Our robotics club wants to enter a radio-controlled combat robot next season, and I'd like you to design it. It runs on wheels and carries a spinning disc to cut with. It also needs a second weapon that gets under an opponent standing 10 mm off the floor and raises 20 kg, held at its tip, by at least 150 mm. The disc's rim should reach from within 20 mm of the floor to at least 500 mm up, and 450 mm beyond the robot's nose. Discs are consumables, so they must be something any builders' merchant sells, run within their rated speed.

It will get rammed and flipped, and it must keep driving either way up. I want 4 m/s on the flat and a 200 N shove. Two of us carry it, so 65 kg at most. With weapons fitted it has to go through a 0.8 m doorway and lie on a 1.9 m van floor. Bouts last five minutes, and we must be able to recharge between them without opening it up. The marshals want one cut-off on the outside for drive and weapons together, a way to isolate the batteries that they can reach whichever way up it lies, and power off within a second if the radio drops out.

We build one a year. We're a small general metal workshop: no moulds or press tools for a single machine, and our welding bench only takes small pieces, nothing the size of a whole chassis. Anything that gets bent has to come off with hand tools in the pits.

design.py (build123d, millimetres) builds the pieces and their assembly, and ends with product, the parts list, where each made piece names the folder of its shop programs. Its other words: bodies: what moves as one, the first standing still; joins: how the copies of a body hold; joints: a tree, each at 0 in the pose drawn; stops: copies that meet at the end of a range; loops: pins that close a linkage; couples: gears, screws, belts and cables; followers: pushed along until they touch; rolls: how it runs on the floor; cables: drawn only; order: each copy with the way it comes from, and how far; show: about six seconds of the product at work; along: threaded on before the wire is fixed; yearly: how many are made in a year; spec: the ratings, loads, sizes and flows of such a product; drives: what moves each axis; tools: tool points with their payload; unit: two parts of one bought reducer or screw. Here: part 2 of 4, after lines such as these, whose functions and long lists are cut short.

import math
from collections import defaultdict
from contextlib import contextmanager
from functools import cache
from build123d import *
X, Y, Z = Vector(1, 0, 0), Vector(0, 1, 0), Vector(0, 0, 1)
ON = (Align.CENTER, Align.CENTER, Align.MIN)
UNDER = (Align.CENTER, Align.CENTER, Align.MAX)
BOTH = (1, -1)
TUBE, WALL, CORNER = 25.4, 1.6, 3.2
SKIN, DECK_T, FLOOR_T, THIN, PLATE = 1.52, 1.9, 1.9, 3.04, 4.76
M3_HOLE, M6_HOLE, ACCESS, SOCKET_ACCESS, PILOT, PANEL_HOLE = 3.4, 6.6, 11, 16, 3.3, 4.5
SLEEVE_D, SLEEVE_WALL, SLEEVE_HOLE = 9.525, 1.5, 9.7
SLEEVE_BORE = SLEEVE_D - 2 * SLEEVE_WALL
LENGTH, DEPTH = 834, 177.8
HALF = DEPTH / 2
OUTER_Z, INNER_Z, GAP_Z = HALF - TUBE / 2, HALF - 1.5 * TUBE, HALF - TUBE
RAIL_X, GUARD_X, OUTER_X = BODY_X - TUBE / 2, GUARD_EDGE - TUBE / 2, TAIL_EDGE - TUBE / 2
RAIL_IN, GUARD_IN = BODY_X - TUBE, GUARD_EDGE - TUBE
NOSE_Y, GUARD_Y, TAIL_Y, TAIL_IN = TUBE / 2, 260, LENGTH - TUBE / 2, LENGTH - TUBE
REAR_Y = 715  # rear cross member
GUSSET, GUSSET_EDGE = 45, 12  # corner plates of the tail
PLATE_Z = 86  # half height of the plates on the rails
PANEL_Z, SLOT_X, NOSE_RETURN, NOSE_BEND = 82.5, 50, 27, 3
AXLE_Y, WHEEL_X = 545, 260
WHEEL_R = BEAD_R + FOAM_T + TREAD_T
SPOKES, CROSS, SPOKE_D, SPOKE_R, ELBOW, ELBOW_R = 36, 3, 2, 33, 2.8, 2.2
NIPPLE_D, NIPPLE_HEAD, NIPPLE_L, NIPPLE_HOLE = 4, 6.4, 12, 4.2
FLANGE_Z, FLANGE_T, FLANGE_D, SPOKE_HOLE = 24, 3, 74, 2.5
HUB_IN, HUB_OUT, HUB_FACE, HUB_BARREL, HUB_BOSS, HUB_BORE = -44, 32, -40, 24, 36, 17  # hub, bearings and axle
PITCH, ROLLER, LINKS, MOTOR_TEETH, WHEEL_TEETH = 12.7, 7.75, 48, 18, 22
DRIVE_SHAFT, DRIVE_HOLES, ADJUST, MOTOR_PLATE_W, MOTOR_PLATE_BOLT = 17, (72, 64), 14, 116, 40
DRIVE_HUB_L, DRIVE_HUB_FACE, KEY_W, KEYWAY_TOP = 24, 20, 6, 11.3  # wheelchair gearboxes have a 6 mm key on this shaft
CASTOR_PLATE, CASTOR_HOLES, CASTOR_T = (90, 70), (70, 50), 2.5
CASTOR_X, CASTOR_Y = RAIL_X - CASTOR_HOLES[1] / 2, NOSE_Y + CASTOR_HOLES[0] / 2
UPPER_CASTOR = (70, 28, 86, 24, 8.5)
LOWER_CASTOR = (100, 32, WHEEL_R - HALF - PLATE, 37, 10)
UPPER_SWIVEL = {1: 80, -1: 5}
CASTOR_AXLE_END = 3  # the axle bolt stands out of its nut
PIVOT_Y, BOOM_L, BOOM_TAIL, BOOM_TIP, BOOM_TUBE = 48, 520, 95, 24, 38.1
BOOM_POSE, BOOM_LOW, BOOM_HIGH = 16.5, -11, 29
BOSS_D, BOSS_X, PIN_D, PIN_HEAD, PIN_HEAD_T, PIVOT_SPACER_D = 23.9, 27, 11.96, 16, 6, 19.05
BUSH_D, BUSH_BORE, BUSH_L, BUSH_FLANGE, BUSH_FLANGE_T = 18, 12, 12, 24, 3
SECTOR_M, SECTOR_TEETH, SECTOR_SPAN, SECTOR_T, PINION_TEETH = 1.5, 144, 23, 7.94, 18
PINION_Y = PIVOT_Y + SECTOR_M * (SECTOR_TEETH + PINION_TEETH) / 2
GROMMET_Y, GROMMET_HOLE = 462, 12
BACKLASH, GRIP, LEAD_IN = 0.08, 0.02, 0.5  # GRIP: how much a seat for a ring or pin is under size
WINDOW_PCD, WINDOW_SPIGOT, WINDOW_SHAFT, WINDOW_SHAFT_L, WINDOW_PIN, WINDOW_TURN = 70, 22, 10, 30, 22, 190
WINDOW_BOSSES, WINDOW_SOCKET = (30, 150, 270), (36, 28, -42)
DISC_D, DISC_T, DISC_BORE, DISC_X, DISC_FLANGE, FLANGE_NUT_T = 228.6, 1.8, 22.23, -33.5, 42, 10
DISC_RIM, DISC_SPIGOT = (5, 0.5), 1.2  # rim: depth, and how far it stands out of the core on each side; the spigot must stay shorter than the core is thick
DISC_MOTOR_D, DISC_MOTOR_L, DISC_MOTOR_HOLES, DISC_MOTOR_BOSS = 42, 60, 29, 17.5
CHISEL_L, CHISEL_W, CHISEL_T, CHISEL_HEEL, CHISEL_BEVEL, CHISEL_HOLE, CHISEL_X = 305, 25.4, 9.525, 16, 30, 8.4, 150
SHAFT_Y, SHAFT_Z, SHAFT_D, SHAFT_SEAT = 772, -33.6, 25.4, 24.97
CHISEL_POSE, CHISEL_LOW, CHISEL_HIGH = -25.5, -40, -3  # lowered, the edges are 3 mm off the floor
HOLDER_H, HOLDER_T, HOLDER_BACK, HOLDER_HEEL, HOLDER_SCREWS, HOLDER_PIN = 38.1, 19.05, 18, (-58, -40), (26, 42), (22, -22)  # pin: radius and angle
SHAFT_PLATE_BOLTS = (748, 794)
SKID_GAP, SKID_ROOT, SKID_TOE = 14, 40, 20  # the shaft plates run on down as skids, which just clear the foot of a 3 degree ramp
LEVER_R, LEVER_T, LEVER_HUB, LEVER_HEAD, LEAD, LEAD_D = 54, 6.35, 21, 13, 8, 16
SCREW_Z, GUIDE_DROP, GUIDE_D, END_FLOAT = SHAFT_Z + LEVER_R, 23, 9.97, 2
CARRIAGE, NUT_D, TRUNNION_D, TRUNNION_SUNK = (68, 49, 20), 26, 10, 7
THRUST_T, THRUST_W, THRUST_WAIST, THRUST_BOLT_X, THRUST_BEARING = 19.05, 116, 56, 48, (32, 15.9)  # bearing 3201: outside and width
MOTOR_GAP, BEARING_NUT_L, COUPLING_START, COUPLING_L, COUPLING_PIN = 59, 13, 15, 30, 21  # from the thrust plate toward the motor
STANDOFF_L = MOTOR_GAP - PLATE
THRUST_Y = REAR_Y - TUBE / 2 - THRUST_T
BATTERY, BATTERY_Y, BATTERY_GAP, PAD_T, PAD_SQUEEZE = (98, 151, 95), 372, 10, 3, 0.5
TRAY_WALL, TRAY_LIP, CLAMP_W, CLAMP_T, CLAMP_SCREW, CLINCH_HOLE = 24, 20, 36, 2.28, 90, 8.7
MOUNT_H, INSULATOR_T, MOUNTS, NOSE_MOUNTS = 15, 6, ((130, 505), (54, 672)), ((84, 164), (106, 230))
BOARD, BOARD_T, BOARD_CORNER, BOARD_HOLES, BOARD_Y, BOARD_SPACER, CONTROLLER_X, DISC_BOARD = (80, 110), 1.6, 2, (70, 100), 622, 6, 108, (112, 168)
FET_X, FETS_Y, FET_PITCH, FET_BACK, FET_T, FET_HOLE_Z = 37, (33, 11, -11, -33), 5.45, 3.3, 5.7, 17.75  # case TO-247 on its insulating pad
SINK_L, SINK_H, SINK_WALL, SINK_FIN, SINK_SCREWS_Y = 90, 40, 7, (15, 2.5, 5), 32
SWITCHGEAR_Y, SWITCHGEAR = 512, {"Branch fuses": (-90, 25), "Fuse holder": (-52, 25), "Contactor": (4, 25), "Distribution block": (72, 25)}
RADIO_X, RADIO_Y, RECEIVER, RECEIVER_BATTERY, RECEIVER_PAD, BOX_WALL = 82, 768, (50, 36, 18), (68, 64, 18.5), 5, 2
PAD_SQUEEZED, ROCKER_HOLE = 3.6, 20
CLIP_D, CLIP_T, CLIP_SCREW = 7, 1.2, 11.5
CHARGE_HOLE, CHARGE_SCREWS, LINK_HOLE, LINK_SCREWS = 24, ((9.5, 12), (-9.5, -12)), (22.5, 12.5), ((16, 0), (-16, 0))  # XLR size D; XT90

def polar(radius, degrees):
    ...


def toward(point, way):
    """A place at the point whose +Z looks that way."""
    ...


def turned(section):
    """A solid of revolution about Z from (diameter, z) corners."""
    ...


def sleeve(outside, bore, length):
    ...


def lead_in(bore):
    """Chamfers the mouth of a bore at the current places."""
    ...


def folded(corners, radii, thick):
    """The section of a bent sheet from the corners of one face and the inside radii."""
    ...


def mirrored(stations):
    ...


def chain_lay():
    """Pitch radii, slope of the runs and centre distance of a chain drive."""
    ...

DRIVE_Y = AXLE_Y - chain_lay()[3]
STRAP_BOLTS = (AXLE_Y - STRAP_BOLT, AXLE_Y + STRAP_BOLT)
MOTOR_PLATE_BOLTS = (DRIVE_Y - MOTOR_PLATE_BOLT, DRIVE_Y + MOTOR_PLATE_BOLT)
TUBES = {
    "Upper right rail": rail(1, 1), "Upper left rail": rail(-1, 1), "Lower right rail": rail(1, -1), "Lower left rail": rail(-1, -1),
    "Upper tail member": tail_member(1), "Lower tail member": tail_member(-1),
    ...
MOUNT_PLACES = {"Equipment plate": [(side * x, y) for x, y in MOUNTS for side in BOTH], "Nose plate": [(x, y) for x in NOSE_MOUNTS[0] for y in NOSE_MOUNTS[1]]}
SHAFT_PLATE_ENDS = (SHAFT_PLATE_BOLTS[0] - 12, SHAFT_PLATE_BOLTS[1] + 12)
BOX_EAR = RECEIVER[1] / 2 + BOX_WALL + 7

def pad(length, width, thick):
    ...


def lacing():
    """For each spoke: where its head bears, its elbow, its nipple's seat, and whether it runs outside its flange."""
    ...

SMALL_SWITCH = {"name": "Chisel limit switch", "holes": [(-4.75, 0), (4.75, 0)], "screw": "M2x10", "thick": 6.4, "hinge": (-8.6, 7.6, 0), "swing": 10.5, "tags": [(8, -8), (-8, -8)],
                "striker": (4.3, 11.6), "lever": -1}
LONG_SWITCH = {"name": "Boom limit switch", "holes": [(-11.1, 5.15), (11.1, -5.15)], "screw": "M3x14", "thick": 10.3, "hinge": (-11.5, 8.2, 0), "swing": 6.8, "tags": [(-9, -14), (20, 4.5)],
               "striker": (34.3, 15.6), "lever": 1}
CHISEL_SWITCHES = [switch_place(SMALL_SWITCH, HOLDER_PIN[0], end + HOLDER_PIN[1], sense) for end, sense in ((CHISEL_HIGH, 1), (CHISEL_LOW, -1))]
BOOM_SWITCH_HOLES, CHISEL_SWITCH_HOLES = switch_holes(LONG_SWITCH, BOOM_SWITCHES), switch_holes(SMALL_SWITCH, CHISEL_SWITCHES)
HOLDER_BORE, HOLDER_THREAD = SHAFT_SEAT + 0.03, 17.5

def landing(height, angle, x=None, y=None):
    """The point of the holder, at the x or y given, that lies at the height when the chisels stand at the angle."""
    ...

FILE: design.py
def holder_outline():
    """Its nose lands on the lower tail member and takes the blow of a ram; its heel lands on the lower rear member at the top of the lift."""
    half = HOLDER_H / 2
    nose, heel = [landing(-GAP_Z, CHISEL_LOW, y=y) for y in (-half, half)], [landing(TUBE - GAP_Z, CHISEL_HIGH, x=x) for x in HOLDER_HEEL]
    with BuildSketch() as outline:
        Polygon((-HOLDER_BACK, -half), *nose, (-HOLDER_BACK, half), (HOLDER_HEEL[0], 4), *heel, align=None)
        fillet(outline.vertices(), 1.5)
    return outline.sketch


def make_chisel_holder():
    with BuildPart() as holder:
        with BuildSketch():
            add(holder_outline())
            Circle(HOLDER_BORE / 2, mode=Mode.SUBTRACT)
            with Locations(polar(*HOLDER_PIN)):
                Circle(3 - GRIP / 2, mode=Mode.SUBTRACT)
        extrude(amount=HOLDER_T)
        with Locations(toward((0, 0, HOLDER_T / 2), Y)):
            Hole(4)  # reamed for the screw that keys it to the shaft
        with Locations(*[toward((x, HOLDER_H / 2, HOLDER_T / 2), Y) for x in HOLDER_SCREWS]):
            Hole(4, HOLDER_THREAD)  # M8
    return holder.part


SHAFT_SHOULDER, SHAFT_STEP = RAIL_IN - PLATE - BUSH_FLANGE_T - 0.5, CHISEL_X - HOLDER_T / 2 - 1
SHAFT_END = [(PIN_D - 1, SHAFT_SHOULDER + 13), (PIN_D, SHAFT_SHOULDER + 12.5), (PIN_D, SHAFT_SHOULDER), (SHAFT_SEAT - 1, SHAFT_SHOULDER), (SHAFT_SEAT, SHAFT_SHOULDER - 0.5),
             (SHAFT_SEAT, SHAFT_STEP), (SHAFT_D, SHAFT_STEP - 0.5)]


def make_chisel_shaft():
    half = [(0, SHAFT_END[0][1]), *SHAFT_END]
    with BuildPart() as shaft:
        add(turned(half + [(d, -z) for d, z in half[::-1]]))
        with Locations(*[toward((0, 0, z), Y) for z in mirrored([CHISEL_X])]):
            Hole(4)
    return shaft.part


def make_chisel_lever():
    head = LEVER_R + 5
    with BuildPart() as lever:
        with BuildSketch():
            with BuildLine():
                ThreePointArc((LEVER_HUB, 0), (0, -LEVER_HUB), (-LEVER_HUB, 0))
                Line((LEVER_HUB, 0), (LEVER_HEAD, head))
                ThreePointArc((LEVER_HEAD, head), (0, head + LEVER_HEAD), (-LEVER_HEAD, head))
                Line((-LEVER_HEAD, head), (-LEVER_HUB, 0))
            make_face()
            Circle(SHAFT_D / 2 + 0.1, mode=Mode.SUBTRACT)
            with Locations((0, LEVER_R + 2.2)):
                SlotCenterToCenter(6, TRUNNION_D + 0.3, rotation=90, mode=Mode.SUBTRACT)
        extrude(amount=LEVER_T)
    return lever.part


def make_shaft_plate():
    (front, rear), nose, toe = SHAFT_PLATE_ENDS, TAIL_Y - 4, SKID_GAP - WHEEL_R
    with BuildPart() as plate:
        with BuildSketch() as outline:
            Polygon((front, -PLATE_Z), (rear - SKID_ROOT, -PLATE_Z), (rear - SKID_TOE, toe), (rear, toe), (rear, 1 - GAP_Z), (nose, 1 - GAP_Z), (nose, -10), (rear, 10),
                    (rear, PLATE_Z), (front, PLATE_Z), align=None)
            fillet(outline.vertices().sort_by(Axis.Y)[2:], 2)
            fillet(outline.vertices().sort_by(Axis.Y)[:2], SKID_TOE / 2 - 1)
            with Locations(*[(y, z) for y in SHAFT_PLATE_BOLTS for z in mirrored([OUTER_Z])]):
                Circle(M6_HOLE / 2, mode=Mode.SUBTRACT)
            with Locations(((front + rear) / 2, 28)):
                RectangleRounded(44, 70, 12, mode=Mode.SUBTRACT)
            with Locations((SHAFT_Y, SHAFT_Z)):
                Circle(BUSH_D / 2, mode=Mode.SUBTRACT)
                with Locations(*CHISEL_SWITCH_HOLES):
                    Circle(1, mode=Mode.SUBTRACT)  # M2
        extrude(amount=PLATE)
        with Locations((SHAFT_Y, SHAFT_Z, PLATE), toward((SHAFT_Y, SHAFT_Z, 0), -Z)):
            lead_in(BUSH_D)
    return plate.part


CHISEL_MOTOR_HOLES = [polar(WINDOW_PCD / 2, a) + Y * SCREW_Z for a in WINDOW_BOSSES]
THRUST_HOLES = [(p.X, p.Y) for p in CHISEL_MOTOR_HOLES] + [(x, z) for x in mirrored([THRUST_BOLT_X]) for z in mirrored([INNER_Z])]
THRUST_Z, THRUST_SUNK, THRUST_SEAT = GAP_Z - 2, 10, (THRUST_BEARING[0] - GRIP, THRUST_BEARING[1], 26.5)


def thrust_outline():
    right = [(THRUST_W / 2, -THRUST_Z), (THRUST_W / 2, -40), (THRUST_WAIST / 2, -34), (THRUST_WAIST / 2, 16), (THRUST_W / 2, 40), (THRUST_W / 2, THRUST_Z)]
    with BuildSketch() as outline:
        Polygon(*right, *[(-x, z) for x, z in right[::-1]], align=None)
        fillet(outline.vertices(), 6)
    return outline.sketch


def make_thrust_plate():
    """Z points to the motor."""
    with BuildPart() as plate:
        with BuildSketch():
            add(thrust_outline())
            with Locations(*THRUST_HOLES):
                Circle(M6_HOLE / 2, mode=Mode.SUBTRACT)
            with Locations((0, SCREW_Z - GUIDE_DROP)):
                Circle(4, mode=Mode.SUBTRACT)
        extrude(amount=THRUST_T)
        with Locations((0, SCREW_Z, THRUST_T)):
            CounterBoreHole(THRUST_SEAT[2] / 2, THRUST_SEAT[0] / 2, THRUST_SEAT[1])
            lead_in(THRUST_SEAT[0])
        with Locations(*CHISEL_MOTOR_HOLES):
            Cylinder(ACCESS / 2, THRUST_SUNK, align=ON, mode=Mode.SUBTRACT)
    return plate.part


def make_bearing_keeper():
    """Holds the thrust bearing in its seat when the chisels are loaded from below."""
    with BuildPart() as keeper:
        with BuildSketch() as outline:
            RegularPolygon(WINDOW_PCD / 2 + 14, 3, rotation=WINDOW_BOSSES[0])
            fillet(outline.vertices(), 7)
            Circle(THRUST_SEAT[2] / 2, mode=Mode.SUBTRACT)
            with PolarLocations(WINDOW_PCD / 2, 3, WINDOW_BOSSES[0]):
                Circle(M6_HOLE / 2, mode=Mode.SUBTRACT)
        extrude(amount=PLATE)
    return keeper.part


STRAP_SEATS = (16, 8)


def make_tail_strap():
    with BuildPart() as strap:
        with BuildSketch():
            RectangleRounded(36, 2 * PLATE_Z, 3)
            for z, d in ((OUTER_Z, M6_HOLE), (-OUTER_Z, M6_HOLE), (SCREW_Z, STRAP_SEATS[0]), (SCREW_Z - GUIDE_DROP, STRAP_SEATS[1])):
                with Locations((0, z)):
                    Circle(d / 2, mode=Mode.SUBTRACT)
        extrude(amount=PLATE)
        with Locations((0, SCREW_Z, PLATE)):
            lead_in(STRAP_SEATS[0])
    return strap.part


GUIDE_L = TAIL_IN - PLATE - THRUST_Y - THRUST_T - END_FLOAT  # rod and lead screw float endwise in the tail strap
GUIDE_ENDS = [[(7.4, -12), (8.03, -11.5), (8.03, 0), (GUIDE_D, 0)], [(7, GUIDE_L + 9), (7.9, GUIDE_L + 8.5), (7.9, GUIDE_L), (GUIDE_D, GUIDE_L)]]


def make_guide_rod():
    return turned([(0, GUIDE_ENDS[0][0][1]), *GUIDE_ENDS[0], *GUIDE_ENDS[1][::-1], (0, GUIDE_ENDS[1][0][1])])


CARRIAGE_TOP, GUIDE_SEAT = 17, 12
TRUNNION_X = CARRIAGE[0] / 2 - TRUNNION_SUNK


def carriage_outline():
    with BuildSketch() as outline:
        with Locations((0, CARRIAGE_TOP - CARRIAGE[1] / 2)):
            RectangleRounded(*CARRIAGE[:2], 4)
    return outline.sketch


def make_carriage():
    with BuildPart() as carriage:
        with BuildSketch():
            add(carriage_outline())
            Circle(NUT_D / 2, mode=Mode.SUBTRACT)
            with Locations((0, -GUIDE_DROP)):
                Circle(GUIDE_SEAT / 2, mode=Mode.SUBTRACT)
        extrude(amount=CARRIAGE[2] / 2, both=True)
        with Locations(*[toward(X * side * CARRIAGE[0] / 2, X * side) for side in BOTH]):
            CounterBoreHole(4, TRUNNION_D / 2, TRUNNION_SUNK, CARRIAGE[0] / 2)  # M8; the trunnion's shoulder is let in
    return carriage.part


COUPLING_D, COUPLING_PINS = 20, [z - COUPLING_START for z in (COUPLING_PIN, MOTOR_GAP - WINDOW_PIN)]


def make_coupling():
    """From the bearing toward the motor; it carries torque only."""
    with BuildPart() as coupling:
        add(sleeve(COUPLING_D, WINDOW_SHAFT, COUPLING_L))
        with Locations(*[toward((0, 0, z), X) for z in COUPLING_PINS]):
            Hole(1.5)
    return coupling.part


def make_motor_standoff():
    return sleeve(SLEEVE_D, SLEEVE_BORE, STANDOFF_L)


# ---------------------------------------------------------------- battery bay and electrics

# The tray is a hat section from motor plate to motor plate. A channel is welded into each end: one flange is bolted to the rail, the other keeps the pack from sliding.
PACK_W, TRAY_HALF, TRAY_X = 2 * BATTERY[0] + BATTERY_GAP, BATTERY[1] / 2 + 2.5, RAIL_IN - THIN
BATTERIES_X = mirrored([(BATTERY[0] + BATTERY_GAP) / 2])
CLAMP_FOOT, CLAMP_TOP = TRAY_WALL + DECK_T, DECK_T + 2 * PAD_T + BATTERY[2] - PAD_SQUEEZE


def hat(half, crown, brim):
    right = [(half, crown), (half, brim), (TRAY_HALF + TRAY_LIP, brim)]
    return [(-y, z) for y, z in right[::-1]] + right


TRAY_FOLD = (hat(TRAY_HALF, 0, TRAY_WALL), [DECK_T] * 4, DECK_T)
CLAMP_FOLD = (hat(TRAY_HALF - DECK_T, CLAMP_TOP, CLAMP_FOOT), [CLAMP_T] * 4, CLAMP_T)
TRAY_END_FOLD = ([(PACK_W / 2 + 0.5, TRAY_WALL), (PACK_W / 2 + 0.5, DECK_T), (TRAY_X, DECK_T), (TRAY_X, TRAY_WALL)], [DECK_T] * 2, DECK_T)


def make_battery_tray():
    with BuildPart() as tray:
        extrude(folded(*TRAY_FOLD), TRAY_X - 8, both=True)
        with Locations(*[toward((y, CLAMP_FOOT, x), Y) for x in BATTERIES_X for y in mirrored([CLAMP_SCREW])]):
            Hole(CLINCH_HOLE / 2, 5)
    return tray.part


def make_tray_end():
    with BuildPart() as end:
        extrude(folded(*TRAY_END_FOLD), MOTOR_PLATE_W / 2, both=True)
        with Locations(*[toward((TRAY_X, TUBE / 2, z), X) for z in mirrored([MOTOR_PLATE_BOLT])]):
            Hole(M6_HOLE / 2, 5)
    return end.part


def make_battery_clamp():
    with BuildPart() as clamp:
        extrude(folded(*CLAMP_FOLD), CLAMP_W / 2, both=True)
        with Locations(*[toward((y, CLAMP_FOOT + CLAMP_T, 0), Y) for y in mirrored([CLAMP_SCREW])]):
            Hole(M6_HOLE / 2, 5)
    return clamp.part


def make_battery_pad():
    return pad(BATTERY[0] - 4, BATTERY[1] - 6, PAD_T)


def make_battery_spacer():
    return pad(40, 80, BATTERY_GAP)


def make_clamp_pad():
    return pad(CLAMP_W, BATTERY[1] - 6, PAD_T)


BOARD_PLACES = {"right": Pos(CONTROLLER_X, BOARD_Y), "left": Pos(-CONTROLLER_X, BOARD_Y) * Rot(0, 0, 180), "relays": Pos(0, BOARD_Y), "disc": Pos(DISC_BOARD)}
INSULATORS = {"Equipment plate": ((0, 584), (342, 204), ("relays", "right", "left")), "Nose plate": ((124, DISC_BOARD[1]), (112, 138), ("disc",))}  # middle, size and boards
SINK_X, SMALL_PILOT = FET_X + FET_BACK, 2.3
SWITCHGEAR_SCREWS = [Pos(x, SWITCHGEAR_Y + y) for x, ear in SWITCHGEAR.values() for y in mirrored([ear])]


def board_screws(plate):
    return [BOARD_PLACES[board] * hole for board in INSULATORS[plate][2] for hole in GridLocations(*BOARD_HOLES, 2, 2).local_locations]


def sink_screws(plate):
    return [BOARD_PLACES[board] * Pos(SINK_X + SINK_WALL / 2, y) for board in INSULATORS[plate][2] if board != "relays" for y in mirrored([SINK_SCREWS_Y])]


def small_holes(plate):
    return [(board_screws(plate) + SWITCHGEAR_SCREWS * (plate == "Equipment plate"), SMALL_PILOT), (sink_screws(plate), M3_HOLE)]


def make_insulator(name):
    middle, size, _ = INSULATORS[name]
    with BuildPart() as plate:
        with BuildSketch():
            with Locations(middle):
                RectangleRounded(*size, 6)
            for places, d in [(MOUNT_PLACES[name], PANEL_HOLE), *small_holes(name)]:
                with Locations(*places):
                    Circle(d / 2, mode=Mode.SUBTRACT)
        extrude(amount=INSULATOR_T)
    return plate.part


def sink_section():
    length, thick, count = SINK_FIN
    corners = [(0, SINK_H), (0, 0)]
    for k in range(count):
        z = k * (SINK_H - thick) / (count - 1)
        corners += [(SINK_WALL, z)] * (k > 0) + [(SINK_WALL + length, z), (SINK_WALL + length, z + thick)] + [(SINK_WALL, z + thick)] * (k < count - 1)
    return corners


SINK_HOLE_Z, SINK_THREAD = BOARD_SPACER + BOARD_T + FET_HOLE_Z, 7
SINK_MOUTHS = [toward((SINK_WALL / 2, y, 0), -Z) for y in mirrored([SINK_SCREWS_Y])] + [toward((0, y, SINK_HOLE_Z), -X) for y in FETS_Y]


def make_heat_sink():
    with BuildPart() as sink:
        with BuildSketch(Plane.XZ):
            Polygon(*sink_section(), align=None)
        extrude(amount=SINK_L / 2, both=True)
        with Locations(*SINK_MOUTHS):
            Hole(1.5, SINK_THREAD)  # M3
    return sink.part


def bare_board(lead_holes):
    with BuildPart() as board:
        with BuildSketch():
            RectangleRounded(*BOARD, BOARD_CORNER)
            with GridLocations(*BOARD_HOLES, 2, 2):
                Circle(1.6, mode=Mode.SUBTRACT)
            for hole in lead_holes:
                with Locations(hole):
                    Circle(0.75, mode=Mode.SUBTRACT)
        extrude(amount=BOARD_T)
    return board.part


def make_speed_controller():
    return bare_board([(FET_X, y + k * FET_PITCH) for y in FETS_Y for k in (-1, 0, 1)])


def make_relay_board():
    return bare_board([])


BOX_ROOM = (RECEIVER[0] + 1, RECEIVER[1] + 1, RECEIVER[2] + 2 * PAD_SQUEEZED)


def make_receiver_box():
    with BuildPart() as box:
        with BuildSketch():
            RectangleRounded(BOX_ROOM[0] + 2 * BOX_WALL, BOX_ROOM[1] + 2 * BOX_WALL, 2.5)
        extrude(amount=BOX_ROOM[2] + BOX_WALL)
        with BuildSketch():
            SlotCenterToCenter(2 * BOX_EAR, 12, rotation=90)
        extrude(amount=3)
        Box(*BOX_ROOM, align=ON, mode=Mode.SUBTRACT)
        with Locations((-BOX_ROOM[0] / 2, 0, 0)):
            Box(10, 28, 20, align=ON, mode=Mode.SUBTRACT)  # for the leads
        with Locations((0, BOX_EAR), (0, -BOX_EAR)):
            Hole(PANEL_HOLE / 2)
    return box.part


def make_receiver_pad():
    return pad(*RECEIVER[:2], RECEIVER_PAD)


def make_holder_pad():
    return pad(66, 62, PAD_T)


# ---------------------------------------------------------------- bought parts

SOCKET_HEADS = {2: (3.8, 1.5), 3: (5.5, 2.5), 4: (7, 3), 6: (10, 5), 8: (13, 6)}
BUTTON_HEADS = {3: (5.7, 1.65, 2), 4: (7.6, 2.2, 2.5), 5: (9.5, 2.75, 3), 6: (10.5, 3.3, 4)}
LOCK_NUTS = {3: (5.5, 2.4, 4), 4: (7, 3.2, 5), 6: (10, 5.2, 7), 8: (13, 6.8, 9.2), 10: (16, 8.4, 11.4)}


def screw(head, d, length, key, socket):
    with BuildPart() as part:
        add(turned([(0, -length), (0.8 * d, -length), (d, 0.1 * d - length), *head, (0, head[-1][1])]))
        with BuildSketch(Plane.XY.offset(head[-1][1])):
            RegularPolygon(key / 2, 6, major_radius=False)
        extrude(amount=-socket, mode=Mode.SUBTRACT)
    return part.part


def cap_screw(d, length):
    head, key = SOCKET_HEADS[d]
    return screw([(d, 0), (head, 0), (head, 0.9 * d), (head - 0.16 * d, d)], d, length, key, 0.55 * d)


def button_screw(d, length):
    head, high, key = BUTTON_HEADS[d]
    return screw([(d, 0), (head, 0), (head, 0.15 * high), (0.8 * head, 0.6 * high), (0.45 * head, high)], d, length, key, 0.6 * high)


def tapping_screw(d, length):
    head, high = 1.9 * d, 0.83 * d
    with BuildPart() as part:
        add(turned([(0, -length), (0.2 * d, -length), (d, 0.8 * d - length), (d, 0), (head, 0), (head, 0.55 * high), (0.65 * head, high), (0, high)]))
        with Locations((0, 0, high)):
            Box(d, 0.2 * d, high, mode=Mode.SUBTRACT)
            Box(0.2 * d, d, high, mode=Mode.SUBTRACT)
    return part.part


def hexagon_nut(d, flats, high):
    with BuildPart() as nut:
        with BuildSketch():
            RegularPolygon(flats / 2, 6, major_radius=False)
            Circle(d / 2, mode=Mode.SUBTRACT)
        extrude(amount=high)
    return nut.part


def lock_nut(d):
    flats, high, over_all = LOCK_NUTS[d]
    with BuildPart() as nut:
        add(hexagon_nut(d, flats, high))
        add(turned([(d, high), (0.94 * flats, high), (0.8 * flats, over_all), (d, over_all)]))
    return nut.part


def make_clinch_nut():
    return turned([(6, 4), (11, 4), (11, 0), (CLINCH_HOLE, 0), (CLINCH_HOLE, -0.9), (6, -0.9)])


def make_bearing_nut():
    collar = 5
    with BuildPart() as nut:
        add(sleeve(17.5, 12.2, collar))
        add(Pos(0, 0, collar) * hexagon_nut(12, 19, BEARING_NUT_L - collar))
    return nut.part


def inner_ring(outside, width):
    return sleeve(outside, 12, width)


def outer_ring(outside, bore, width):
    with BuildPart() as ring:
        add(sleeve(outside, bore + 0.1, width))
        with Locations((0, 0, 0), (0, 0, width)):
            Cylinder((outside - bore + 12) / 2, 0.6, mode=Mode.SUBTRACT)  # the seals lie in from the faces
    return ring.part


def flanged_bush(bore, outside, length, flange):
    return turned([(bore, BUSH_FLANGE_T), (flange, BUSH_FLANGE_T), (flange, 0), (outside, 0), (outside, BUSH_FLANGE_T - length), (bore, BUSH_FLANGE_T - length)])


def parallel_key(width, length):
    with BuildPart() as key:
        with BuildSketch():
            SlotOverall(length, width)
        extrude(amount=width)
    return key.part


def spoke_line(outside):
    head, elbow, seat, _ = next(s for s in lacing() if s[3] == outside)
    run, up = seat - elbow, (elbow - head).normalized()
    corner = Z * (FLANGE_T + ELBOW)
    return corner, corner + Vector(math.hypot(run.X, run.Y), 0, run.dot(up))


def make_spoke(outside):
    with BuildPart() as spoke:
        with BuildLine() as path:
            FilletPolyline((0, 0, 0), *spoke_line(outside), radius=ELBOW_R)
        with BuildSketch():
            Circle(SPOKE_D / 2)
        sweep(path=path.line)
        Cylinder(SPOKE_D, 1.2, align=UNDER)
    return spoke.part


def spoke_thread(outside):
    corner, end = spoke_line(outside)
    return [thread(True, SPOKE_D, 0.45, end, end + (corner - end).normalized() * 13)]


def make_nipple():
    cone = (NIPPLE_HEAD - NIPPLE_D) / 2
    return turned([(SPOKE_D, 1.5), (NIPPLE_HEAD, 1.5), (NIPPLE_HEAD, 0), (NIPPLE_D, -cone), (NIPPLE_D, 1.5 - NIPPLE_L), (SPOKE_D, 1.5 - NIPPLE_L)])


def chain_pins():
    """Clockwise from the top of the motor's sprocket."""
    r1, r2, slope, centres = chain_lay()
    run, wrap, lean = centres * math.cos(slope) / PITCH, WHEEL_TEETH * (0.5 - slope / math.pi), math.degrees(slope)
    pins = []
    for s in range(LINKS):
        if s < run:
            pins.append(polar(r1, 90 - lean) + polar(s * PITCH, -lean))
        elif s < run + wrap:
            pins.append(X * centres + polar(r2, 90 - lean - (s - run) * 360 / WHEEL_TEETH))
        elif s < 2 * run + wrap:
            pins.append(X * centres + polar(r2, lean - 90) - polar((s - run - wrap) * PITCH, lean))
        else:
            pins.append(polar(r1, lean - 90 - (s - 2 * run - wrap) * 360 / MOTOR_TEETH))
    return pins


def make_chain():
    pins = chain_pins()
    links = [Location((p + q) / 2, (0, 0, math.degrees(math.atan2(q.Y - p.Y, q.X - p.X)))) for p, q in zip(pins, pins[1:] + pins[:1])]
    with BuildPart() as chain:
        for first, z, depth in ((0, 1.65, 9.2), (0, -2.85, 9.2), (1, 2.85, 8.2), (1, -4.05, 8.2)):
            with BuildSketch(Plane.XY.offset(z)):
                with Locations(*links[first::2]):
                    SlotCenterToCenter(PITCH, depth)
            extrude(amount=1.2)
        with Locations(*pins):
            Cylinder(ROLLER / 2, 3.3)
    return chain.part


GEARBOX, DRIVE_CAN = (90, 104, 75), (63, 110, 30, -38)  # can: diameter, length, centre
BRUSH_CAP = (GEARBOX[0] / 2 + DRIVE_CAN[1] - 14, DRIVE_CAN[2], DRIVE_CAN[3] - DRIVE_CAN[0] / 2 + 3)
DRIVE_SHOULDER = WHEEL_X + HUB_FACE - THIN - DRIVE_HUB_FACE - (RAIL_IN - THIN)


def make_gearmotor():
    can_d, can_l, can_y, can_z = DRIVE_CAN
    with BuildPart() as motor:
        with BuildSketch():
            with Locations((0, 10)):
                RectangleRounded(*GEARBOX[:2], 9)
        extrude(amount=-GEARBOX[2])
        fillet(motor.faces().sort_by(Axis.Z)[0].edges(), 8)
        with Locations(toward((GEARBOX[0] / 2 - 8, can_y, can_z), X)):
            add(turned([(0, 0), (can_d, 0), (can_d, can_l - 14), (can_d + 3, can_l - 14), (can_d + 3, can_l + 2), (can_d - 9, can_l + 8), (0, can_l + 8)]))
        with Locations(toward(BRUSH_CAP, -Z)):
            Box(24, 24, 12, align=ON)  # brush cap with the lead's outlet
        Cylinder(10.05, 25, align=UNDER, mode=Mode.SUBTRACT)
        with GridLocations(*DRIVE_HOLES, 2, 2):
            Hole(3, 16)
    return motor.part


def make_gearmotor_shaft():
    end = DRIVE_SHOULDER + DRIVE_HUB_L - 0.5
    with BuildPart() as shaft:
        add(turned([(0, -24.9), (20, -24.9), (20, DRIVE_SHOULDER), (DRIVE_SHAFT - 0.02, DRIVE_SHOULDER), (DRIVE_SHAFT - 0.02, end), (6, end), (6, end - 16), (0, end - 16)]))
        with BuildSketch(Plane((5, 0, DRIVE_SHOULDER + DRIVE_HUB_L / 2), x_dir=Z, z_dir=X)):
            SlotOverall(20, KEY_W)
        extrude(amount=KEY_W, mode=Mode.SUBTRACT)
    return shaft.part


def make_window_motor():
    with BuildPart() as motor:
        with Locations((0, 0, -8)):
            Cylinder(30, 28, align=UNDER)  # worm wheel
        with Locations((0, 0, THIN)):
            Cylinder(WINDOW_SPIGOT / 2 - 0.02, 8 + THIN, align=UNDER)
        with Locations(*[polar(WINDOW_PCD / 2, a) for a in WINDOW_BOSSES]):
            Cylinder(7, 26, align=UNDER)
        with Locations(toward((-28, 28, -23), X)):
            Cylinder(10, 75, align=ON)  # worm
        with BuildSketch(Plane.YZ.offset(44)):
            with Locations((28, -23)):
                Circle(20)
                Rectangle(42, 30, mode=Mode.INTERSECT)
        extrude(amount=70)
        with Locations(WINDOW_SOCKET):
            Box(14, 14, 14, align=ON)  # socket of the leads
        with Locations(*[polar(WINDOW_PCD / 2, a) for a in WINDOW_BOSSES]):
            Hole(3, 16)
        with Locations((0, 0, THIN)):
            Hole(WINDOW_SHAFT / 2 + 0.02, 24 + THIN)
    return motor.part


def make_window_motor_shaft():
    with BuildPart() as shaft:
        with Locations((0, 0, WINDOW_SHAFT_L)):
            Cylinder(WINDOW_SHAFT / 2 - 0.01, WINDOW_SHAFT_L + 23.9, align=UNDER)
        with Locations(toward((0, 0, WINDOW_PIN), X)):
            Hole(1.5)
    return shaft.part


def make_disc_motor():
    r = DISC_MOTOR_D / 2
    with BuildPart() as motor:
        add(turned([(5.04, 4.5), (DISC_MOTOR_BOSS, 4.5), (DISC_MOTOR_BOSS, 0), (2 * r - 2, 0), (2 * r, -1), (2 * r, -14), (2 * r + 2, -14), (2 * r + 2, -40), (2 * r, -40),
                    (2 * r, 2 - DISC_MOTOR_L), (2 * r - 4, -DISC_MOTOR_L), (15, -DISC_MOTOR_L), (15, -4 - DISC_MOTOR_L), (0, -4 - DISC_MOTOR_L), (0, -20), (5.04, -20)]))
        with Locations((0, 0, -7), (0, 0, -50)), PolarLocations(r, 4):
            Box(3, 11, 6, mode=Mode.SUBTRACT)  # cooling windows
        with Locations((0, 15, -DISC_MOTOR_L), (0, -15, -DISC_MOTOR_L)):
            Box(0.6, 4.8, 6, align=UNDER)
        with Locations((0, DISC_MOTOR_HOLES / 2), (0, -DISC_MOTOR_HOLES / 2)):
            Hole(2, 6)
    return motor.part


def make_disc():
    """A steel core with a diamond rim."""
    depth, proud = DISC_RIM
    root = DISC_D - 2 * depth
    return turned([(DISC_BORE, 0), (root, 0), (root, proud), (DISC_D, proud), (DISC_D, -DISC_T - proud), (root, -DISC_T - proud), (root, -DISC_T), (DISC_BORE, -DISC_T)])


def make_flange_nut():
    with BuildPart() as nut:
        add(turned([(14, 0), (DISC_FLANGE, 0), (DISC_FLANGE, 4), (DISC_FLANGE - 10, FLANGE_NUT_T), (14, FLANGE_NUT_T)]))
        with PolarLocations(13, 4):
            Hole(2.5)
    return nut.part


def make_tube_plug():
    with BuildPart() as plug:
        with BuildSketch():
            RectangleRounded(BOOM_TUBE, BOOM_TUBE, CORNER)
        extrude(amount=3)
        with BuildSketch():
            RectangleRounded(BOOM_TUBE - 2 * WALL, BOOM_TUBE - 2 * WALL, CORNER - WALL)
            Rectangle(BOOM_TUBE - 7, BOOM_TUBE - 7, mode=Mode.SUBTRACT)
        extrude(amount=-8)
    return plug.part


def make_grommet():
    return turned([(8, 2), (16, 2), (16, 0), (GROMMET_HOLE, 0), (GROMMET_HOLE, -WALL), (16, -WALL), (16, -WALL - 2), (8, -WALL - 2)])


LEAD_END, LEAD_THREAD = TAIL_IN - PLATE - BUSH_FLANGE_T - END_FLOAT - THRUST_Y, (-2, -BEARING_NUT_L - 1.5)  # M12 x 1 for the bearing's nut


def make_lead_screw():
    stub, tip = WINDOW_SHAFT_L + 0.5 - MOTOR_GAP, LEAD_END + END_FLOAT + 9
    with BuildPart() as lead:
        add(turned([(0, stub), (WINDOW_SHAFT - 0.02, stub), (WINDOW_SHAFT - 0.02, LEAD_THREAD[1]), (12, LEAD_THREAD[1]), (12, THRUST_BEARING[1]), (LEAD_D, THRUST_BEARING[1]),
                    (LEAD_D, LEAD_END), (9.96, LEAD_END), (9.96, tip), (0, tip)]))
        with Locations(toward((0, 0, -COUPLING_PIN), X)):
            Hole(1.5)
    return lead.part


def make_lead_nut():
    half = CARRIAGE[2] / 2
    return turned([(LEAD_D + 0.1, -half), (NUT_D - 0.04, -half), (NUT_D - 0.04, half), (31, half), (31, half + 3), (LEAD_D + 0.1, half + 3)])


def make_castor_plate():
    with BuildPart() as plate:
        with BuildSketch():
            RectangleRounded(*CASTOR_PLATE, 6)
            with GridLocations(*CASTOR_HOLES, 2, 2):
                Circle(M6_HOLE / 2, mode=Mode.SUBTRACT)
        extrude(amount=-CASTOR_T)
        add(turned([(0, -CASTOR_T), (48, -CASTOR_T), (44, -6), (10, -6), (10, -12.6), (14, -12.6), (12, -14), (0, -14)]))  # upper race and king pin
    return plate.part


def make_castor_fork(d, tread, height, trail, race):
    top, axle, inside = -CASTOR_T - race, d / 2 - height, tread + 4
    with BuildPart() as fork:
        with BuildSketch(Plane.XZ):
            with BuildLine():
                Polyline((-trail - 7, axle + 7), (-23, top), (23, top), (22, top - 12), (7 - trail, axle - 7))
                ThreePointArc((7 - trail, axle - 7), (-trail - 7, axle - 7), (-trail - 7, axle + 7))
            make_face()
        extrude(amount=inside / 2 + CASTOR_T, both=True)
        add(turned([(10.2, -6.1), (46, -6.1), (50, top + 1), (50, top - 6), (44, top - 16), (10.2, top - 16)]))  # crown with the lower race
        with Locations((0, 0, -12.5)):
            Cylinder(8, 30, align=UNDER, mode=Mode.SUBTRACT)
        Cylinder(5.1, 30, align=UNDER, mode=Mode.SUBTRACT)
        with Locations((-d / 2 + 8, 0, top - CASTOR_T)):
            Box(d + 8, inside, height, align=UNDER, mode=Mode.SUBTRACT)
        with Locations((0, 0, top - 16)):
            Box(d, inside, height, align=UNDER, mode=Mode.SUBTRACT)
        with Locations(toward((-trail, 0, axle), Y)):
            Cylinder(d / 2 + 2, inside, mode=Mode.SUBTRACT)
            Cylinder(4, inside + 2 * CASTOR_T)
        for side in BOTH:
            with BuildSketch(Plane((-trail, side * (inside / 2 + CASTOR_T), axle), z_dir=Y * side)):
                RegularPolygon(6, 6, major_radius=False)
            extrude(amount=3.5)
        with Locations(toward((-trail, -inside / 2 - CASTOR_T, axle), -Y)):
            Cylinder(3, 3.5 + CASTOR_AXLE_END, align=ON)
    return fork.part


def make_castor_wheel(d, tread, *_):
    with BuildPart() as wheel:
        Cylinder(d / 2, tread)
        fillet(wheel.edges().filter_by(GeomType.CIRCLE), 0.4 * tread)
        with Locations((0, 0, tread / 2), (0, 0, -tread / 2)):
            Cylinder(d / 2 - 0.5 * tread, 8, mode=Mode.SUBTRACT)
        Cylinder(9, tread + 3.6)
        Hole(4.1)
    return wheel.part


def make_chisel_switch():
    with BuildPart() as case:
        with Locations((0, 2.2, 0)):
            Box(19.8, 10.2, SMALL_SWITCH["thick"])
        with Locations((-8, -6.1, 0), (0.8, -6.1, 0), (8, -6.1, 0)):
            Box(0.5, 6.4, 3.2)
        with Locations(*SMALL_SWITCH["holes"]):
            Hole(1.175)
        with Locations(SMALL_SWITCH["hinge"]):
            Cylinder(0.65, 3.8, mode=Mode.SUBTRACT)
    return case.part


def make_chisel_switch_lever():
    with BuildPart() as lever:
        with Locations(Location(SMALL_SWITCH["hinge"], (0, 0, 12.5))):
            Cylinder(0.6, 3.6)
            with Locations((8, 0, 0)):
                Box(16, 0.3, 3.6)
    return lever.part


def make_boom_switch():
    """Size V3."""
    x, y, _ = LONG_SWITCH["hinge"]
    with BuildPart() as case:
        Box(27.8, 15.9, LONG_SWITCH["thick"])
        fillet(case.edges().filter_by(Axis.Z), 1)
        with Locations((x, y, 3.95), (x, y, -3.95)):
            Box(3, 2, 2.4)  # ears for the lever's pin
        with Locations((x, y, 0)):
            Cylinder(0.8, 8.3, mode=Mode.SUBTRACT)
        with Locations((-9, -11.5, 0)):
            Box(0.5, 9, 4.8)
        with Locations((17.4, 4.5, 0), (17.4, -1.5, 0)):
            Box(9, 0.5, 4.8)
        with Locations(*LONG_SWITCH["holes"]):
            Hole(1.55)
    return case.part

def make_boom_switch_lever():
    with BuildPart() as lever:
        with Locations(Location(LONG_SWITCH["hinge"], (0, 0, 6.9))):
            Cylinder(0.7, 8.1)
            with Locations((25, 0.65, 0)):
                Box(50, 0.5, 4.4)
    return lever.part


def make_radio_switch():
    r = ROCKER_HOLE / 2
    with BuildPart() as body:
        add(turned([(0, -14), (2 * r - 0.3, -14), (2 * r - 0.3, 0), (23, 0), (23, 1), (21, 2), (0, 2)]))
        with BuildSketch(Plane.XZ):
            for side in BOTH:  # sprung wings
                Polygon(*[(side * x, z) for x, z in ((r - 1, -DECK_T), (r + 0.6, -DECK_T), (r - 0.3, -13), (r - 1, -13))][::side], align=None)
        extrude(amount=2.5, both=True)
        Sphere(8.5, mode=Mode.SUBTRACT)
        with Locations((0, 3.5, -14), (0, -3.5, -14)):
            Box(4.8, 0.8, 8, align=UNDER)
    return body.part


def make_radio_rocker():
    r, tilt = 8.3, 10
    with BuildPart() as rocker:
        with Locations(Rot(tilt, 0, 0)):
            Sphere(r)
            with Locations((0, 0, -r / 2)):
                Box(2 * r, 2 * r, r, align=UNDER, mode=Mode.SUBTRACT)
            for side, align in ((1, Align.MIN), (-1, Align.MAX)):
                with Locations(Location((0, 0, 1.8), (side * tilt, 0, 0))):
                    Box(3 * r, 3 * r, 2 * r, align=(Align.CENTER, align, Align.MIN), mode=Mode.SUBTRACT)
    return rocker.part


def make_cable_clip():
    with BuildPart() as clip:
        with BuildSketch(Plane.XZ):
            with Locations((0, CLIP_D / 2 + CLIP_T)):
                Circle(CLIP_D / 2 + CLIP_T)
            Rectangle(CLIP_SCREW + 5, 2 * CLIP_T, align=Align.MIN)
            with Locations((0, CLIP_D / 2 + CLIP_T)):
                Circle(CLIP_D / 2, mode=Mode.SUBTRACT)
        extrude(amount=5, both=True)
        with Locations((CLIP_SCREW, 0, 0)):
            Hole(2.2)
    return clip.part


TERMINALS, TERMINAL, BOOT = {"plus": (29, 62), "minus": (-29, 62)}, (10, 16, 8), (16, 22, 14)


def make_battery():
    with BuildPart() as battery:
        with BuildSketch():
            RectangleRounded(*BATTERY[:2], 3)
        extrude(amount=BATTERY[2])
        with Locations((0, 0, BATTERY[2])), Locations(*TERMINALS.values()):
            Box(*TERMINAL, align=ON)
    return battery.part


def make_terminal_boot():
    with BuildPart() as boot:
        add(block(*BOOT))
        fillet(boot.faces().sort_by(Axis.Z)[-1].edges(), 1.5)
        Box(*TERMINAL, align=ON, mode=Mode.SUBTRACT)
        with BuildSketch():
            SlotOverall(TERMINAL[1] - 1, 6.4, rotation=90)
        extrude(amount=BOOT[2], mode=Mode.SUBTRACT)
    return boot.part


# Body (width, length, height) and terminals of the switchgear. The terminals lie at the foot of wells in each unit's cover
SWITCHGEAR_SIZES = {
    "Branch fuses": ((24, 42, 22), {"24 in": (-6, -15), "12 in": (-6, 15), "key": (6, -9), "24 charge": (6, 0), "12 charge": (6, 9)}),
    "Fuse holder": ((44, 42, 18), {f"{rail} {name}": (x, side * y) for rail, side in (("24", -1), ("12", 1)) for name, x, y in (("in", 14, 15), ("out", -2, 6), ("tap", -14, 15))}),
    "Contactor": ((48, 42, 44), {"24 in": (-8, -6), "24 out": (8, -14), "12 in": (-8, 6), "12 out": (8, 14), "coil": (18, -5), "coil return": (18, 5)}),
    "Distribution block": ((76, 42, 20), {f"{rail} {k + 1}": (x, y) for rail, y in (("24", -14), ("0", 0), ("12", 14)) for k, x in enumerate(range(-30, 31, 12))}),
}
WELL_D, WELL_DEPTH = 7, 8


def make_switchgear(name):
    size, terminals = SWITCHGEAR_SIZES[name]
    ear = SWITCHGEAR[name][1]
    with BuildPart() as unit:
        with BuildSketch():
            RectangleRounded(*size[:2], 4)
        extrude(amount=size[2] + WELL_DEPTH)
        with BuildSketch():
            SlotCenterToCenter(2 * ear, 9, rotation=90)
        extrude(amount=4)
        with Locations((0, 0, size[2] + WELL_DEPTH)), Locations(*terminals.values()):
            Hole(WELL_D / 2, WELL_DEPTH)
        with Locations((0, ear), (0, -ear)):
            Hole(1.6)
    return unit.part


def make_mosfet():
    """Its leads stand on the Y axis and its back faces +X."""
    with BuildPart() as part:
        with Locations((FET_BACK, 0, 3)):
            Box(FET_T, 15.9, 20.9, align=(Align.MAX, Align.CENTER, Align.MIN))
        with Locations((0, 0, 3)), GridLocations(0, FET_PITCH, 1, 3):
            Cylinder(0.72, 3 + BOARD_T + 1, align=UNDER)
        with Locations(toward((0, 0, FET_HOLE_Z), X)):
            Hole(1.8)
    return part.part


CHARGE_PINS, CHARGE_BACK, LINK_PINS, LINK_BACK, SOCKET_FLANGE_T = [polar(4.5, a) for a in range(170, 400, 50)], 21, mirrored([5.5]), 16, 2


def make_charge_socket():
    with BuildPart() as socket:
        with BuildSketch():
            RectangleRounded(26, 31, 3.5)
            with Locations(*CHARGE_SCREWS):
                Circle(1.6, mode=Mode.SUBTRACT)
        extrude(amount=SOCKET_FLANGE_T)
        Cylinder(CHARGE_HOLE / 2 - 0.2, CHARGE_BACK, align=UNDER)
        with BuildSketch(Plane.XY.offset(SOCKET_FLANGE_T)):
            Circle(9.6)
            Circle(7.9, mode=Mode.SUBTRACT)
            with Locations(*CHARGE_PINS):
                Circle(0.8)
        extrude(amount=-14, mode=Mode.SUBTRACT)
    return socket.part


LINK_PLUG = (19, 9, 12)


def make_link_socket():
    with BuildPart() as socket:
        with BuildSketch():
            SlotOverall(41, 16)
            with Locations(*LINK_SCREWS):
                Circle(1.6, mode=Mode.SUBTRACT)
        extrude(amount=SOCKET_FLANGE_T)
        with BuildSketch():
            RectangleRounded(LINK_HOLE[0] - 0.5, LINK_HOLE[1] - 0.5, 1)
        extrude(amount=-LINK_BACK)
        with Locations((0, 0, SOCKET_FLANGE_T)):
            Box(*LINK_PLUG, align=UNDER, mode=Mode.SUBTRACT)
    return socket.part


def make_power_link():
    """A plug whose two poles a loop of heavy wire joins."""
    with BuildPart() as link:
        with Locations((0, 0, SOCKET_FLANGE_T)):
            Box(*LINK_PLUG, align=UNDER)
            Box(21, 11, 11, align=ON)
        with BuildSketch(Plane.XY.offset(SOCKET_FLANGE_T + 11)):
            with Locations((7, 0)):
                Circle(3)
        revolve(axis=Axis((0, 0, SOCKET_FLANGE_T + 11), -Y), revolution_arc=180)
    return link.part


def make_rubber_mount():
    with BuildPart() as mount:
        Cylinder(7.5, MOUNT_H, align=ON)
        with Locations(toward((0, 0, MOUNT_H), Z), toward((0, 0, 0), -Z)):
            Hole(2, 6.5)
    return mount.part


def block(length, width, height):
    with BuildPart() as part:
        Box(length, width, height, align=ON)
        fillet(part.edges().filter_by(Axis.Z), 2)
    return part.part


def make_aerial():
    return turned([(0, -DECK_T - 10), (8, -DECK_T - 10), (8, 0), (16, 0), (16, 4), (14, 6), (14, 28), (10, 32), (9, 60), (2, 66), (2, 330), (4, 331), (4, 335), (0, 336)])


KEY_TAG = (3, -28)


def make_key_switch():
    with BuildPart() as switch:
        add(turned([(8.1, 3), (15, 3), (17, 1.5), (17, 0), (12, 0), (12, -21), (0, -21), (0, -15), (8.1, -15)]))
        with Locations(*[(x, 0, KEY_TAG[1]) for x in mirrored([KEY_TAG[0]])]):
            Box(0.8, 2.8, 8, align=ON)  # push-on tags
    return switch.part


KEY_EYE, RING_D = 22, 27


def make_key():
    with BuildPart() as key:
        with Locations((0, 0, 3)):
            Cylinder(4, 17.9, align=UNDER)  # the lock's barrel
        with BuildSketch(Plane.YZ):
            with Locations((0, 8)):
                Rectangle(5, 10)
            with Locations((0, KEY_EYE - 4)):
                Circle(8)
            with Locations((0, KEY_EYE)):
                Circle(2, mode=Mode.SUBTRACT)
        extrude(amount=0.9, both=True)
    return key.part


def make_key_ring():
    with BuildPart() as ring:
        Torus(RING_D / 2, 0.75)
    return ring.part


def make_trunnion():
    return screw([(8, -3.1), (6.25, -3.1), (6.25, 0), (TRUNNION_D - 0.02, 0), (TRUNNION_D - 0.02, 16), (16, 16), (16, 23)], 8, 13, 5, 4.2)


def pin(d, start, end):
    return turned([(0, start), (0.8 * d, start), (d, start + 0.1 * d), (d, end - 0.1 * d), (0.8 * d, end), (0, end)])


def make_spring_pin():
    with BuildPart() as part:
        Cylinder(1.5, 20, align=UNDER)
        Hole(0.9)
    return part.part


# ---------------------------------------------------------------- where each copy goes, in the order of assembly

# Screws in tapped holes and the housing's nut go in with medium threadlocker. Tie screws and studding, which bear on tube walls, are tightened to 4 N m only.
MID = Pos(0, 0, WHEEL_R)
SIDES = {1: MID, -1: MID * Rot(0, 180, 0)}  # the left side is the right one turned over
NAMES = {1: "right", -1: "left"}
ACROSS = Plane.YZ.location  # X along the robot, Y up, Z to the right
FORWARD = Plane.XZ.location  # X to the right, Y up, Z to the nose
REARWARD = FORWARD * Rot(0, 180, 0)
PLACES, BODIES, JOINS, STEPS = defaultdict(list), defaultdict(list), [], [[]]


def xyz(point):
    return [round(v, 4) for v in (point.position if isinstance(point, Location) else Vector(point))]


def copy_of(piece, place, body):
    PLACES[piece].append(place)
    BODIES[body].append(name := f"{piece}-{len(PLACES[piece])}")
    return name


def way_of(place, own=Z):
    return (place * Pos(own)).position - place.position


def put(piece, *places, come=None, travel=40, body="frame", on=None, **how):
    """Copies that go in, each from `come` or else along its own Z, and together if the way is the same. on: (copy, kind of join)."""
    names, steps = [], defaultdict(list)
    for place in places:
        names.append(copy_of(piece, place, body))
        steps[tuple(round(v, 5) for v in come or way_of(place))].append(names[-1])
    STEPS[-1] += [{"put": group, **(how or {"from": way, "travel": travel})} for way, group in steps.items()]
    JOINS.extend([name, *on] for name in names if on)
    return names[0] if len(names) == 1 else names


def put_unit(*parts, come=None, travel=40):
    """The parts (piece, place, body) of one bought unit."""
    names = [copy_of(*part) for part in parts]
    STEPS[-1].append({"put": names, "from": xyz(come or way_of(parts[0][1])), "travel": travel})
    return names


@contextmanager
def aside(group, come, travel=None):
    """What is built aside and comes in as one: from a direction, or, without travel, by a path from its place outward."""
    STEPS.append([])
    yield
    steps = STEPS.pop()
    STEPS[-1] += [{"group": group, "steps": steps}, {"put": ["@" + group], **({"from": xyz(come), "travel": travel} if travel else {"path": come})}]


def put_tube(piece, *places, come=Z):
    """A length of box section with its crush sleeves."""
    axis, _, _, holes = TUBES[piece]
    for place in places:
        with aside(f"{piece.lower()} {len(PLACES[piece]) + 1}", come, 40):
            put(piece, place)
            put("Crush sleeve", *[place * toward(axis * station - wall * (TUBE / 2 - WALL), wall) for station, wall, d in holes if d == SLEEVE_HOLE], travel=26)


def put_post(piece, *places, come=Z):
    for place in places:
        with aside(f"{piece.lower()} {len(PLACES[piece]) + 1}", come, 40):
            post = put(piece, place)
            put("Post cap", *[place * toward(Z * end * TUBES[piece][2], Z * end) for end in BOTH], on=(post, "weld"))


def at(x, y, z, way=Z):
    return MID * toward((x, y, z), way)


def far_side(place, grip):
    return place * Pos(0, 0, -grip) * Rot(180, 0, 0)


def bolt(length, grip, *places, d=6, body="frame", nut_travel=10, kind="Screw"):
    put(f"{kind} M{d}x{length}", *places, travel=length + 26, body=body)
    for place in places:
        put(f"Lock nut M{d}", far_side(place, grip), travel=max(nut_travel, length - grip + 2), body=body)


def stud(length, grip, *places):
    put(f"Studding M6x{length}", *[place * Pos(0, 0, (length - grip) / 2) for place in places], travel=length)
    put("Lock nut M6", *places, *[far_side(place, grip) for place in places], travel=12)


def sunk_bolt(plate, *faces):
    """Screws inside a tube that hold a plate on it; each place lies on the tube's face and looks into the tube."""
    bolt(16, WALL + plate, *[face * Pos(0, 0, WALL) for face in faces])


def put_bearing(size, place, inner, outer, seat, come):
    """seat: the copy that the outer ring is pressed into, unless it floats. Gives the inner ring."""
    rings = put_unit((f"Bearing {size} outer ring", place, outer), (f"Bearing {size} inner ring", place, inner), come=come, travel=20)
    JOINS.extend([[rings[0], seat, "press"]] * bool(seat))
    return rings[1]


SWITCHES = {}


def put_switch(name, kind, place, striker):
    """place: the switch about a pivot on a face that looks to the left."""
    case, lever = put_unit((kind["name"], place, "frame"), (kind["name"] + " lever", place, f"{name} lever"), come=-X, travel=15)
    put("Screw " + kind["screw"], *[Pos((place * Pos(hole)).position) * toward((-kind["thick"] / 2, 0, 0), -X) for hole in kind["holes"]], travel=15)
    SWITCHES[name] = (place, kind, lever, striker)


def level_place(x, y, z):
    return MID * Pos(x, y, z)


# Lower frame
put_tube("Nose member", SIDES[-1] * Pos(0, NOSE_Y, OUTER_Z))
put_tube("Lower right rail", level_place(RAIL_X, 0, -OUTER_Z))
put_tube("Lower left rail", level_place(-RAIL_X, 0, -OUTER_Z))
tail_stop = put("Lower tail member", level_place(0, TAIL_Y, -OUTER_Z))


def put_gussets(level, x, turns):
    z = GAP_Z - THIN if level > 0 else -GAP_Z
    put("Gusset", *[level_place(side * x, TAIL_Y, z) * Rot(0, 0, turns[side]) for side in BOTH], come=Y, travel=80)


def gusset_bolts(level, x, y):
    sunk_bolt(THIN, *[at(side * x, y, level * GAP_Z, Z * level) for side in BOTH])


OUTWARD, INWARD = {1: -90, -1: 180}, {1: 180, -1: -90}
put_gussets(-1, RAIL_X, OUTWARD)
gusset_bolts(-1, RAIL_X, TAIL_Y - GUSSET)
gusset_bolts(-1, RAIL_X + GUSSET, TAIL_Y)
put("Guard member", level_place(0, GUARD_Y, -INNER_Z))
rear_stop = put("Rear member", level_place(0, REAR_Y, -INNER_Z))
put_post("Short post", *[level_place(x, y, 0) for x in mirrored([RAIL_X]) for y in (GUARD_Y, REAR_Y)], *[level_place(x, GUARD_Y, 0) for x in mirrored([GUARD_X])])
put("Guard member", level_place(0, GUARD_Y, INNER_Z))
put_post("Nose post", *[level_place(x, NOSE_Y, 0) for x in mirrored([RAIL_X])])

# Chisel shaft between its two plates
SHAFT = level_place(0, SHAFT_Y, SHAFT_Z)
CHISEL_PLACES = [SHAFT * Pos(x, 0, 0) * Rot(CHISEL_POSE, 0, 0) * Rot(0, 0, 90) for x in mirrored([CHISEL_X])]
with aside("chisel shaft", Z, 300):
    shaft = put("Chisel shaft", SHAFT * Rot(CHISEL_POSE, 0, 0) * ACROSS, body="chisels")
    for side in BOTH:
        put("Chisel lever", SHAFT * Pos(side * (CARRIAGE[0] / 2 + 1 + LEVER_T / 2) - LEVER_T / 2, 0, 0) * ACROSS, come=X * side, travel=180, body="chisels", on=(shaft, "weld"))
    for side, place in zip(BOTH, CHISEL_PLACES):
        flank = place * Rot(90, 0, 0) * Pos(0, 0, -HOLDER_T / 2)
        holder = put("Chisel holder", flank, come=X * side, travel=70, body="chisels")
        bolt(50, HOLDER_H, place * Pos(0, 0, HOLDER_H / 2), d=8, body="chisels")
        put("Chisel", place * Pos(0, 0, HOLDER_H / 2), body="chisels")
        put("Screw M8x25", *[place * Pos(x, 0, HOLDER_H / 2 + CHISEL_T) for x in HOLDER_SCREWS], body="chisels")
        if side > 0:
            striker_pin = put("Striker pin", flank * Pos(polar(*HOLDER_PIN) + Z), body="chisels", on=(holder, "press"))
    for side in BOTH:
        with aside(f"{NAMES[side]} shaft plate", X * side, 30):
            plate = put("Shaft plate", level_place(side * (RAIL_IN - PLATE / 2) - PLATE / 2, 0, 0) * ACROSS)
            put("Bush 12", SHAFT * toward((side * (RAIL_IN - PLATE), 0, 0), X * -side), on=(plate, "press"))
            if side > 0:
                for name, place in zip(("chisels up", "chisels down"), CHISEL_SWITCHES):
                    put_switch(name, SMALL_SWITCH, SHAFT * Pos(RAIL_IN - PLATE, 0, 0) * ACROSS * place, striker_pin)

# Upper frame
put("Rear member", level_place(0, REAR_Y, INNER_Z))
put_post("Tail post", *[level_place(x, TAIL_Y, 0) for x in mirrored([RAIL_X])])
put_gussets(1, RAIL_X, OUTWARD)
put_tube("Upper right rail", level_place(RAIL_X, 0, OUTER_Z))
put_tube("Upper left rail", level_place(-RAIL_X, 0, OUTER_Z))
put("Upper tail member", level_place(0, TAIL_Y, OUTER_Z))
put_tube("Nose member", level_place(0, NOSE_Y, OUTER_Z))
gusset_bolts(1, RAIL_X, TAIL_Y - GUSSET)
gusset_bolts(1, RAIL_X + GUSSET, TAIL_Y)
TIE_Z = GAP_Z + WALL
bolt(140, 2 * TIE_Z, *[at(x, y, TIE_Z) for x in mirrored([RAIL_X]) for y in (GUARD_Y, REAR_Y, TAIL_Y)], nut_travel=30)


def rail_faces(stations, levels=BOTH):
    return [at(side * RAIL_IN, y, level * OUTER_Z, X * side) for side in BOTH for y in stations for level in levels]


sunk_bolt(PLATE, *rail_faces(SHAFT_PLATE_BOLTS))
put("Axle strap", *[frame * Pos(RAIL_IN - PLATE, AXLE_Y, 0) * ACROSS for frame in SIDES.values()], come=Z, travel=190)
sunk_bolt(PLATE, *rail_faces(STRAP_BOLTS))
put("Motor plate", *[frame * Pos(RAIL_IN - THIN, DRIVE_Y, 0) * ACROSS for frame in SIDES.values()], come=Z, travel=190)
sunk_bolt(THIN, *rail_faces(MOTOR_PLATE_BOLTS, [1]))

# Battery tray
FLOOR = level_place(0, 0, -HALF)
TRAY = FLOOR * Pos(0, BATTERY_Y, 0)
CLAMP_SCREWS = [TRAY * Pos(x, y, CLAMP_FOOT) for x in BATTERIES_X for y in mirrored([CLAMP_SCREW])]
with aside("battery tray", -Z, 60):
    tray = put("Battery tray", TRAY * ACROSS, come=Z)
    put("Tray end", *[FLOOR * Pos(0, DRIVE_Y, 0) * facing for facing in (FORWARD, REARWARD)], come=Z, on=(tray, "weld"))
    put("Clinch nut M6", *[far_side(place, DECK_T) for place in CLAMP_SCREWS], on=(tray, "press"))
sunk_bolt(THIN + DECK_T, *rail_faces(MOTOR_PLATE_BOLTS, [-1]))

# Castors; their screws also join the front corners
CASTORS, CASTOR_GRIP = {}, PLATE + CASTOR_T
for level, word, sizes in ((-1, "Lower", LOWER_CASTOR), (1, "Upper", UPPER_CASTOR)):
    for side in BOTH:
        name = f"{word.lower()} {NAMES[side]} castor"
        put("Castor carrier", level_place(side * CASTOR_X, CASTOR_Y, level * (HALF + PLATE / 2) - PLATE / 2) * Rot(0, 0, 90), come=Z * level)
        seat = level_place(side * CASTOR_X, CASTOR_Y, level * (HALF + PLATE)) * Rot(0, 90 + 90 * level, 0)
        fork = seat * Rot(0, 0, UPPER_SWIVEL[side] + 180 * (side < 0) if level > 0 else -90)
        wheel = fork * toward((-sizes[3], 0, sizes[0] / 2 - sizes[2]), Y)
        parts = put_unit((f"{word} castor plate", seat * Rot(0, 0, 90), "frame"), (f"{word} castor fork", fork, f"{name} fork"), (f"{word} castor wheel", wheel, f"{name} wheel"), come=Z * level)
        CASTORS[name] = (seat, wheel, parts)
    inner_x, rear_y, head_z = RAIL_X - CASTOR_HOLES[1], NOSE_Y + CASTOR_HOLES[0], level * (HALF + CASTOR_GRIP)
    for x, y, length, grip in ((inner_x, NOSE_Y, 40, CASTOR_GRIP + TUBE), (RAIL_X, rear_y, 40, CASTOR_GRIP + TUBE), (inner_x, rear_y, 16, CASTOR_GRIP)):
        places = [at(side * x, y, head_z, Z * level) for side in BOTH]
        if level < 0 and y == rear_y:  # the trailing forks stand in front of these holes
            bolt(length, grip, *[far_side(place, grip) for place in places])
        else:
            bolt(length, grip, *places, nut_travel=40, kind="Bright screw" if level > 0 else "Screw")
stud(210, DEPTH + 2 * CASTOR_GRIP, *[at(x, NOSE_Y, HALF + CASTOR_GRIP) for x in mirrored([RAIL_X])])

# Cheeks with the boom's motor, stops and switches
PIVOT = level_place(0, PIVOT_Y, 0)
BOOM = PIVOT * Rot(-BOOM_POSE, 0, 0)
BOOM_MOTOR = level_place(-SLOT_X - THIN, PINION_Y, 0) * ACROSS
PINION = BOOM_MOTOR * Rot(0, 0, 180 / PINION_TEETH)
BOOM_MOTOR *= Rot(0, 0, WINDOW_TURN)
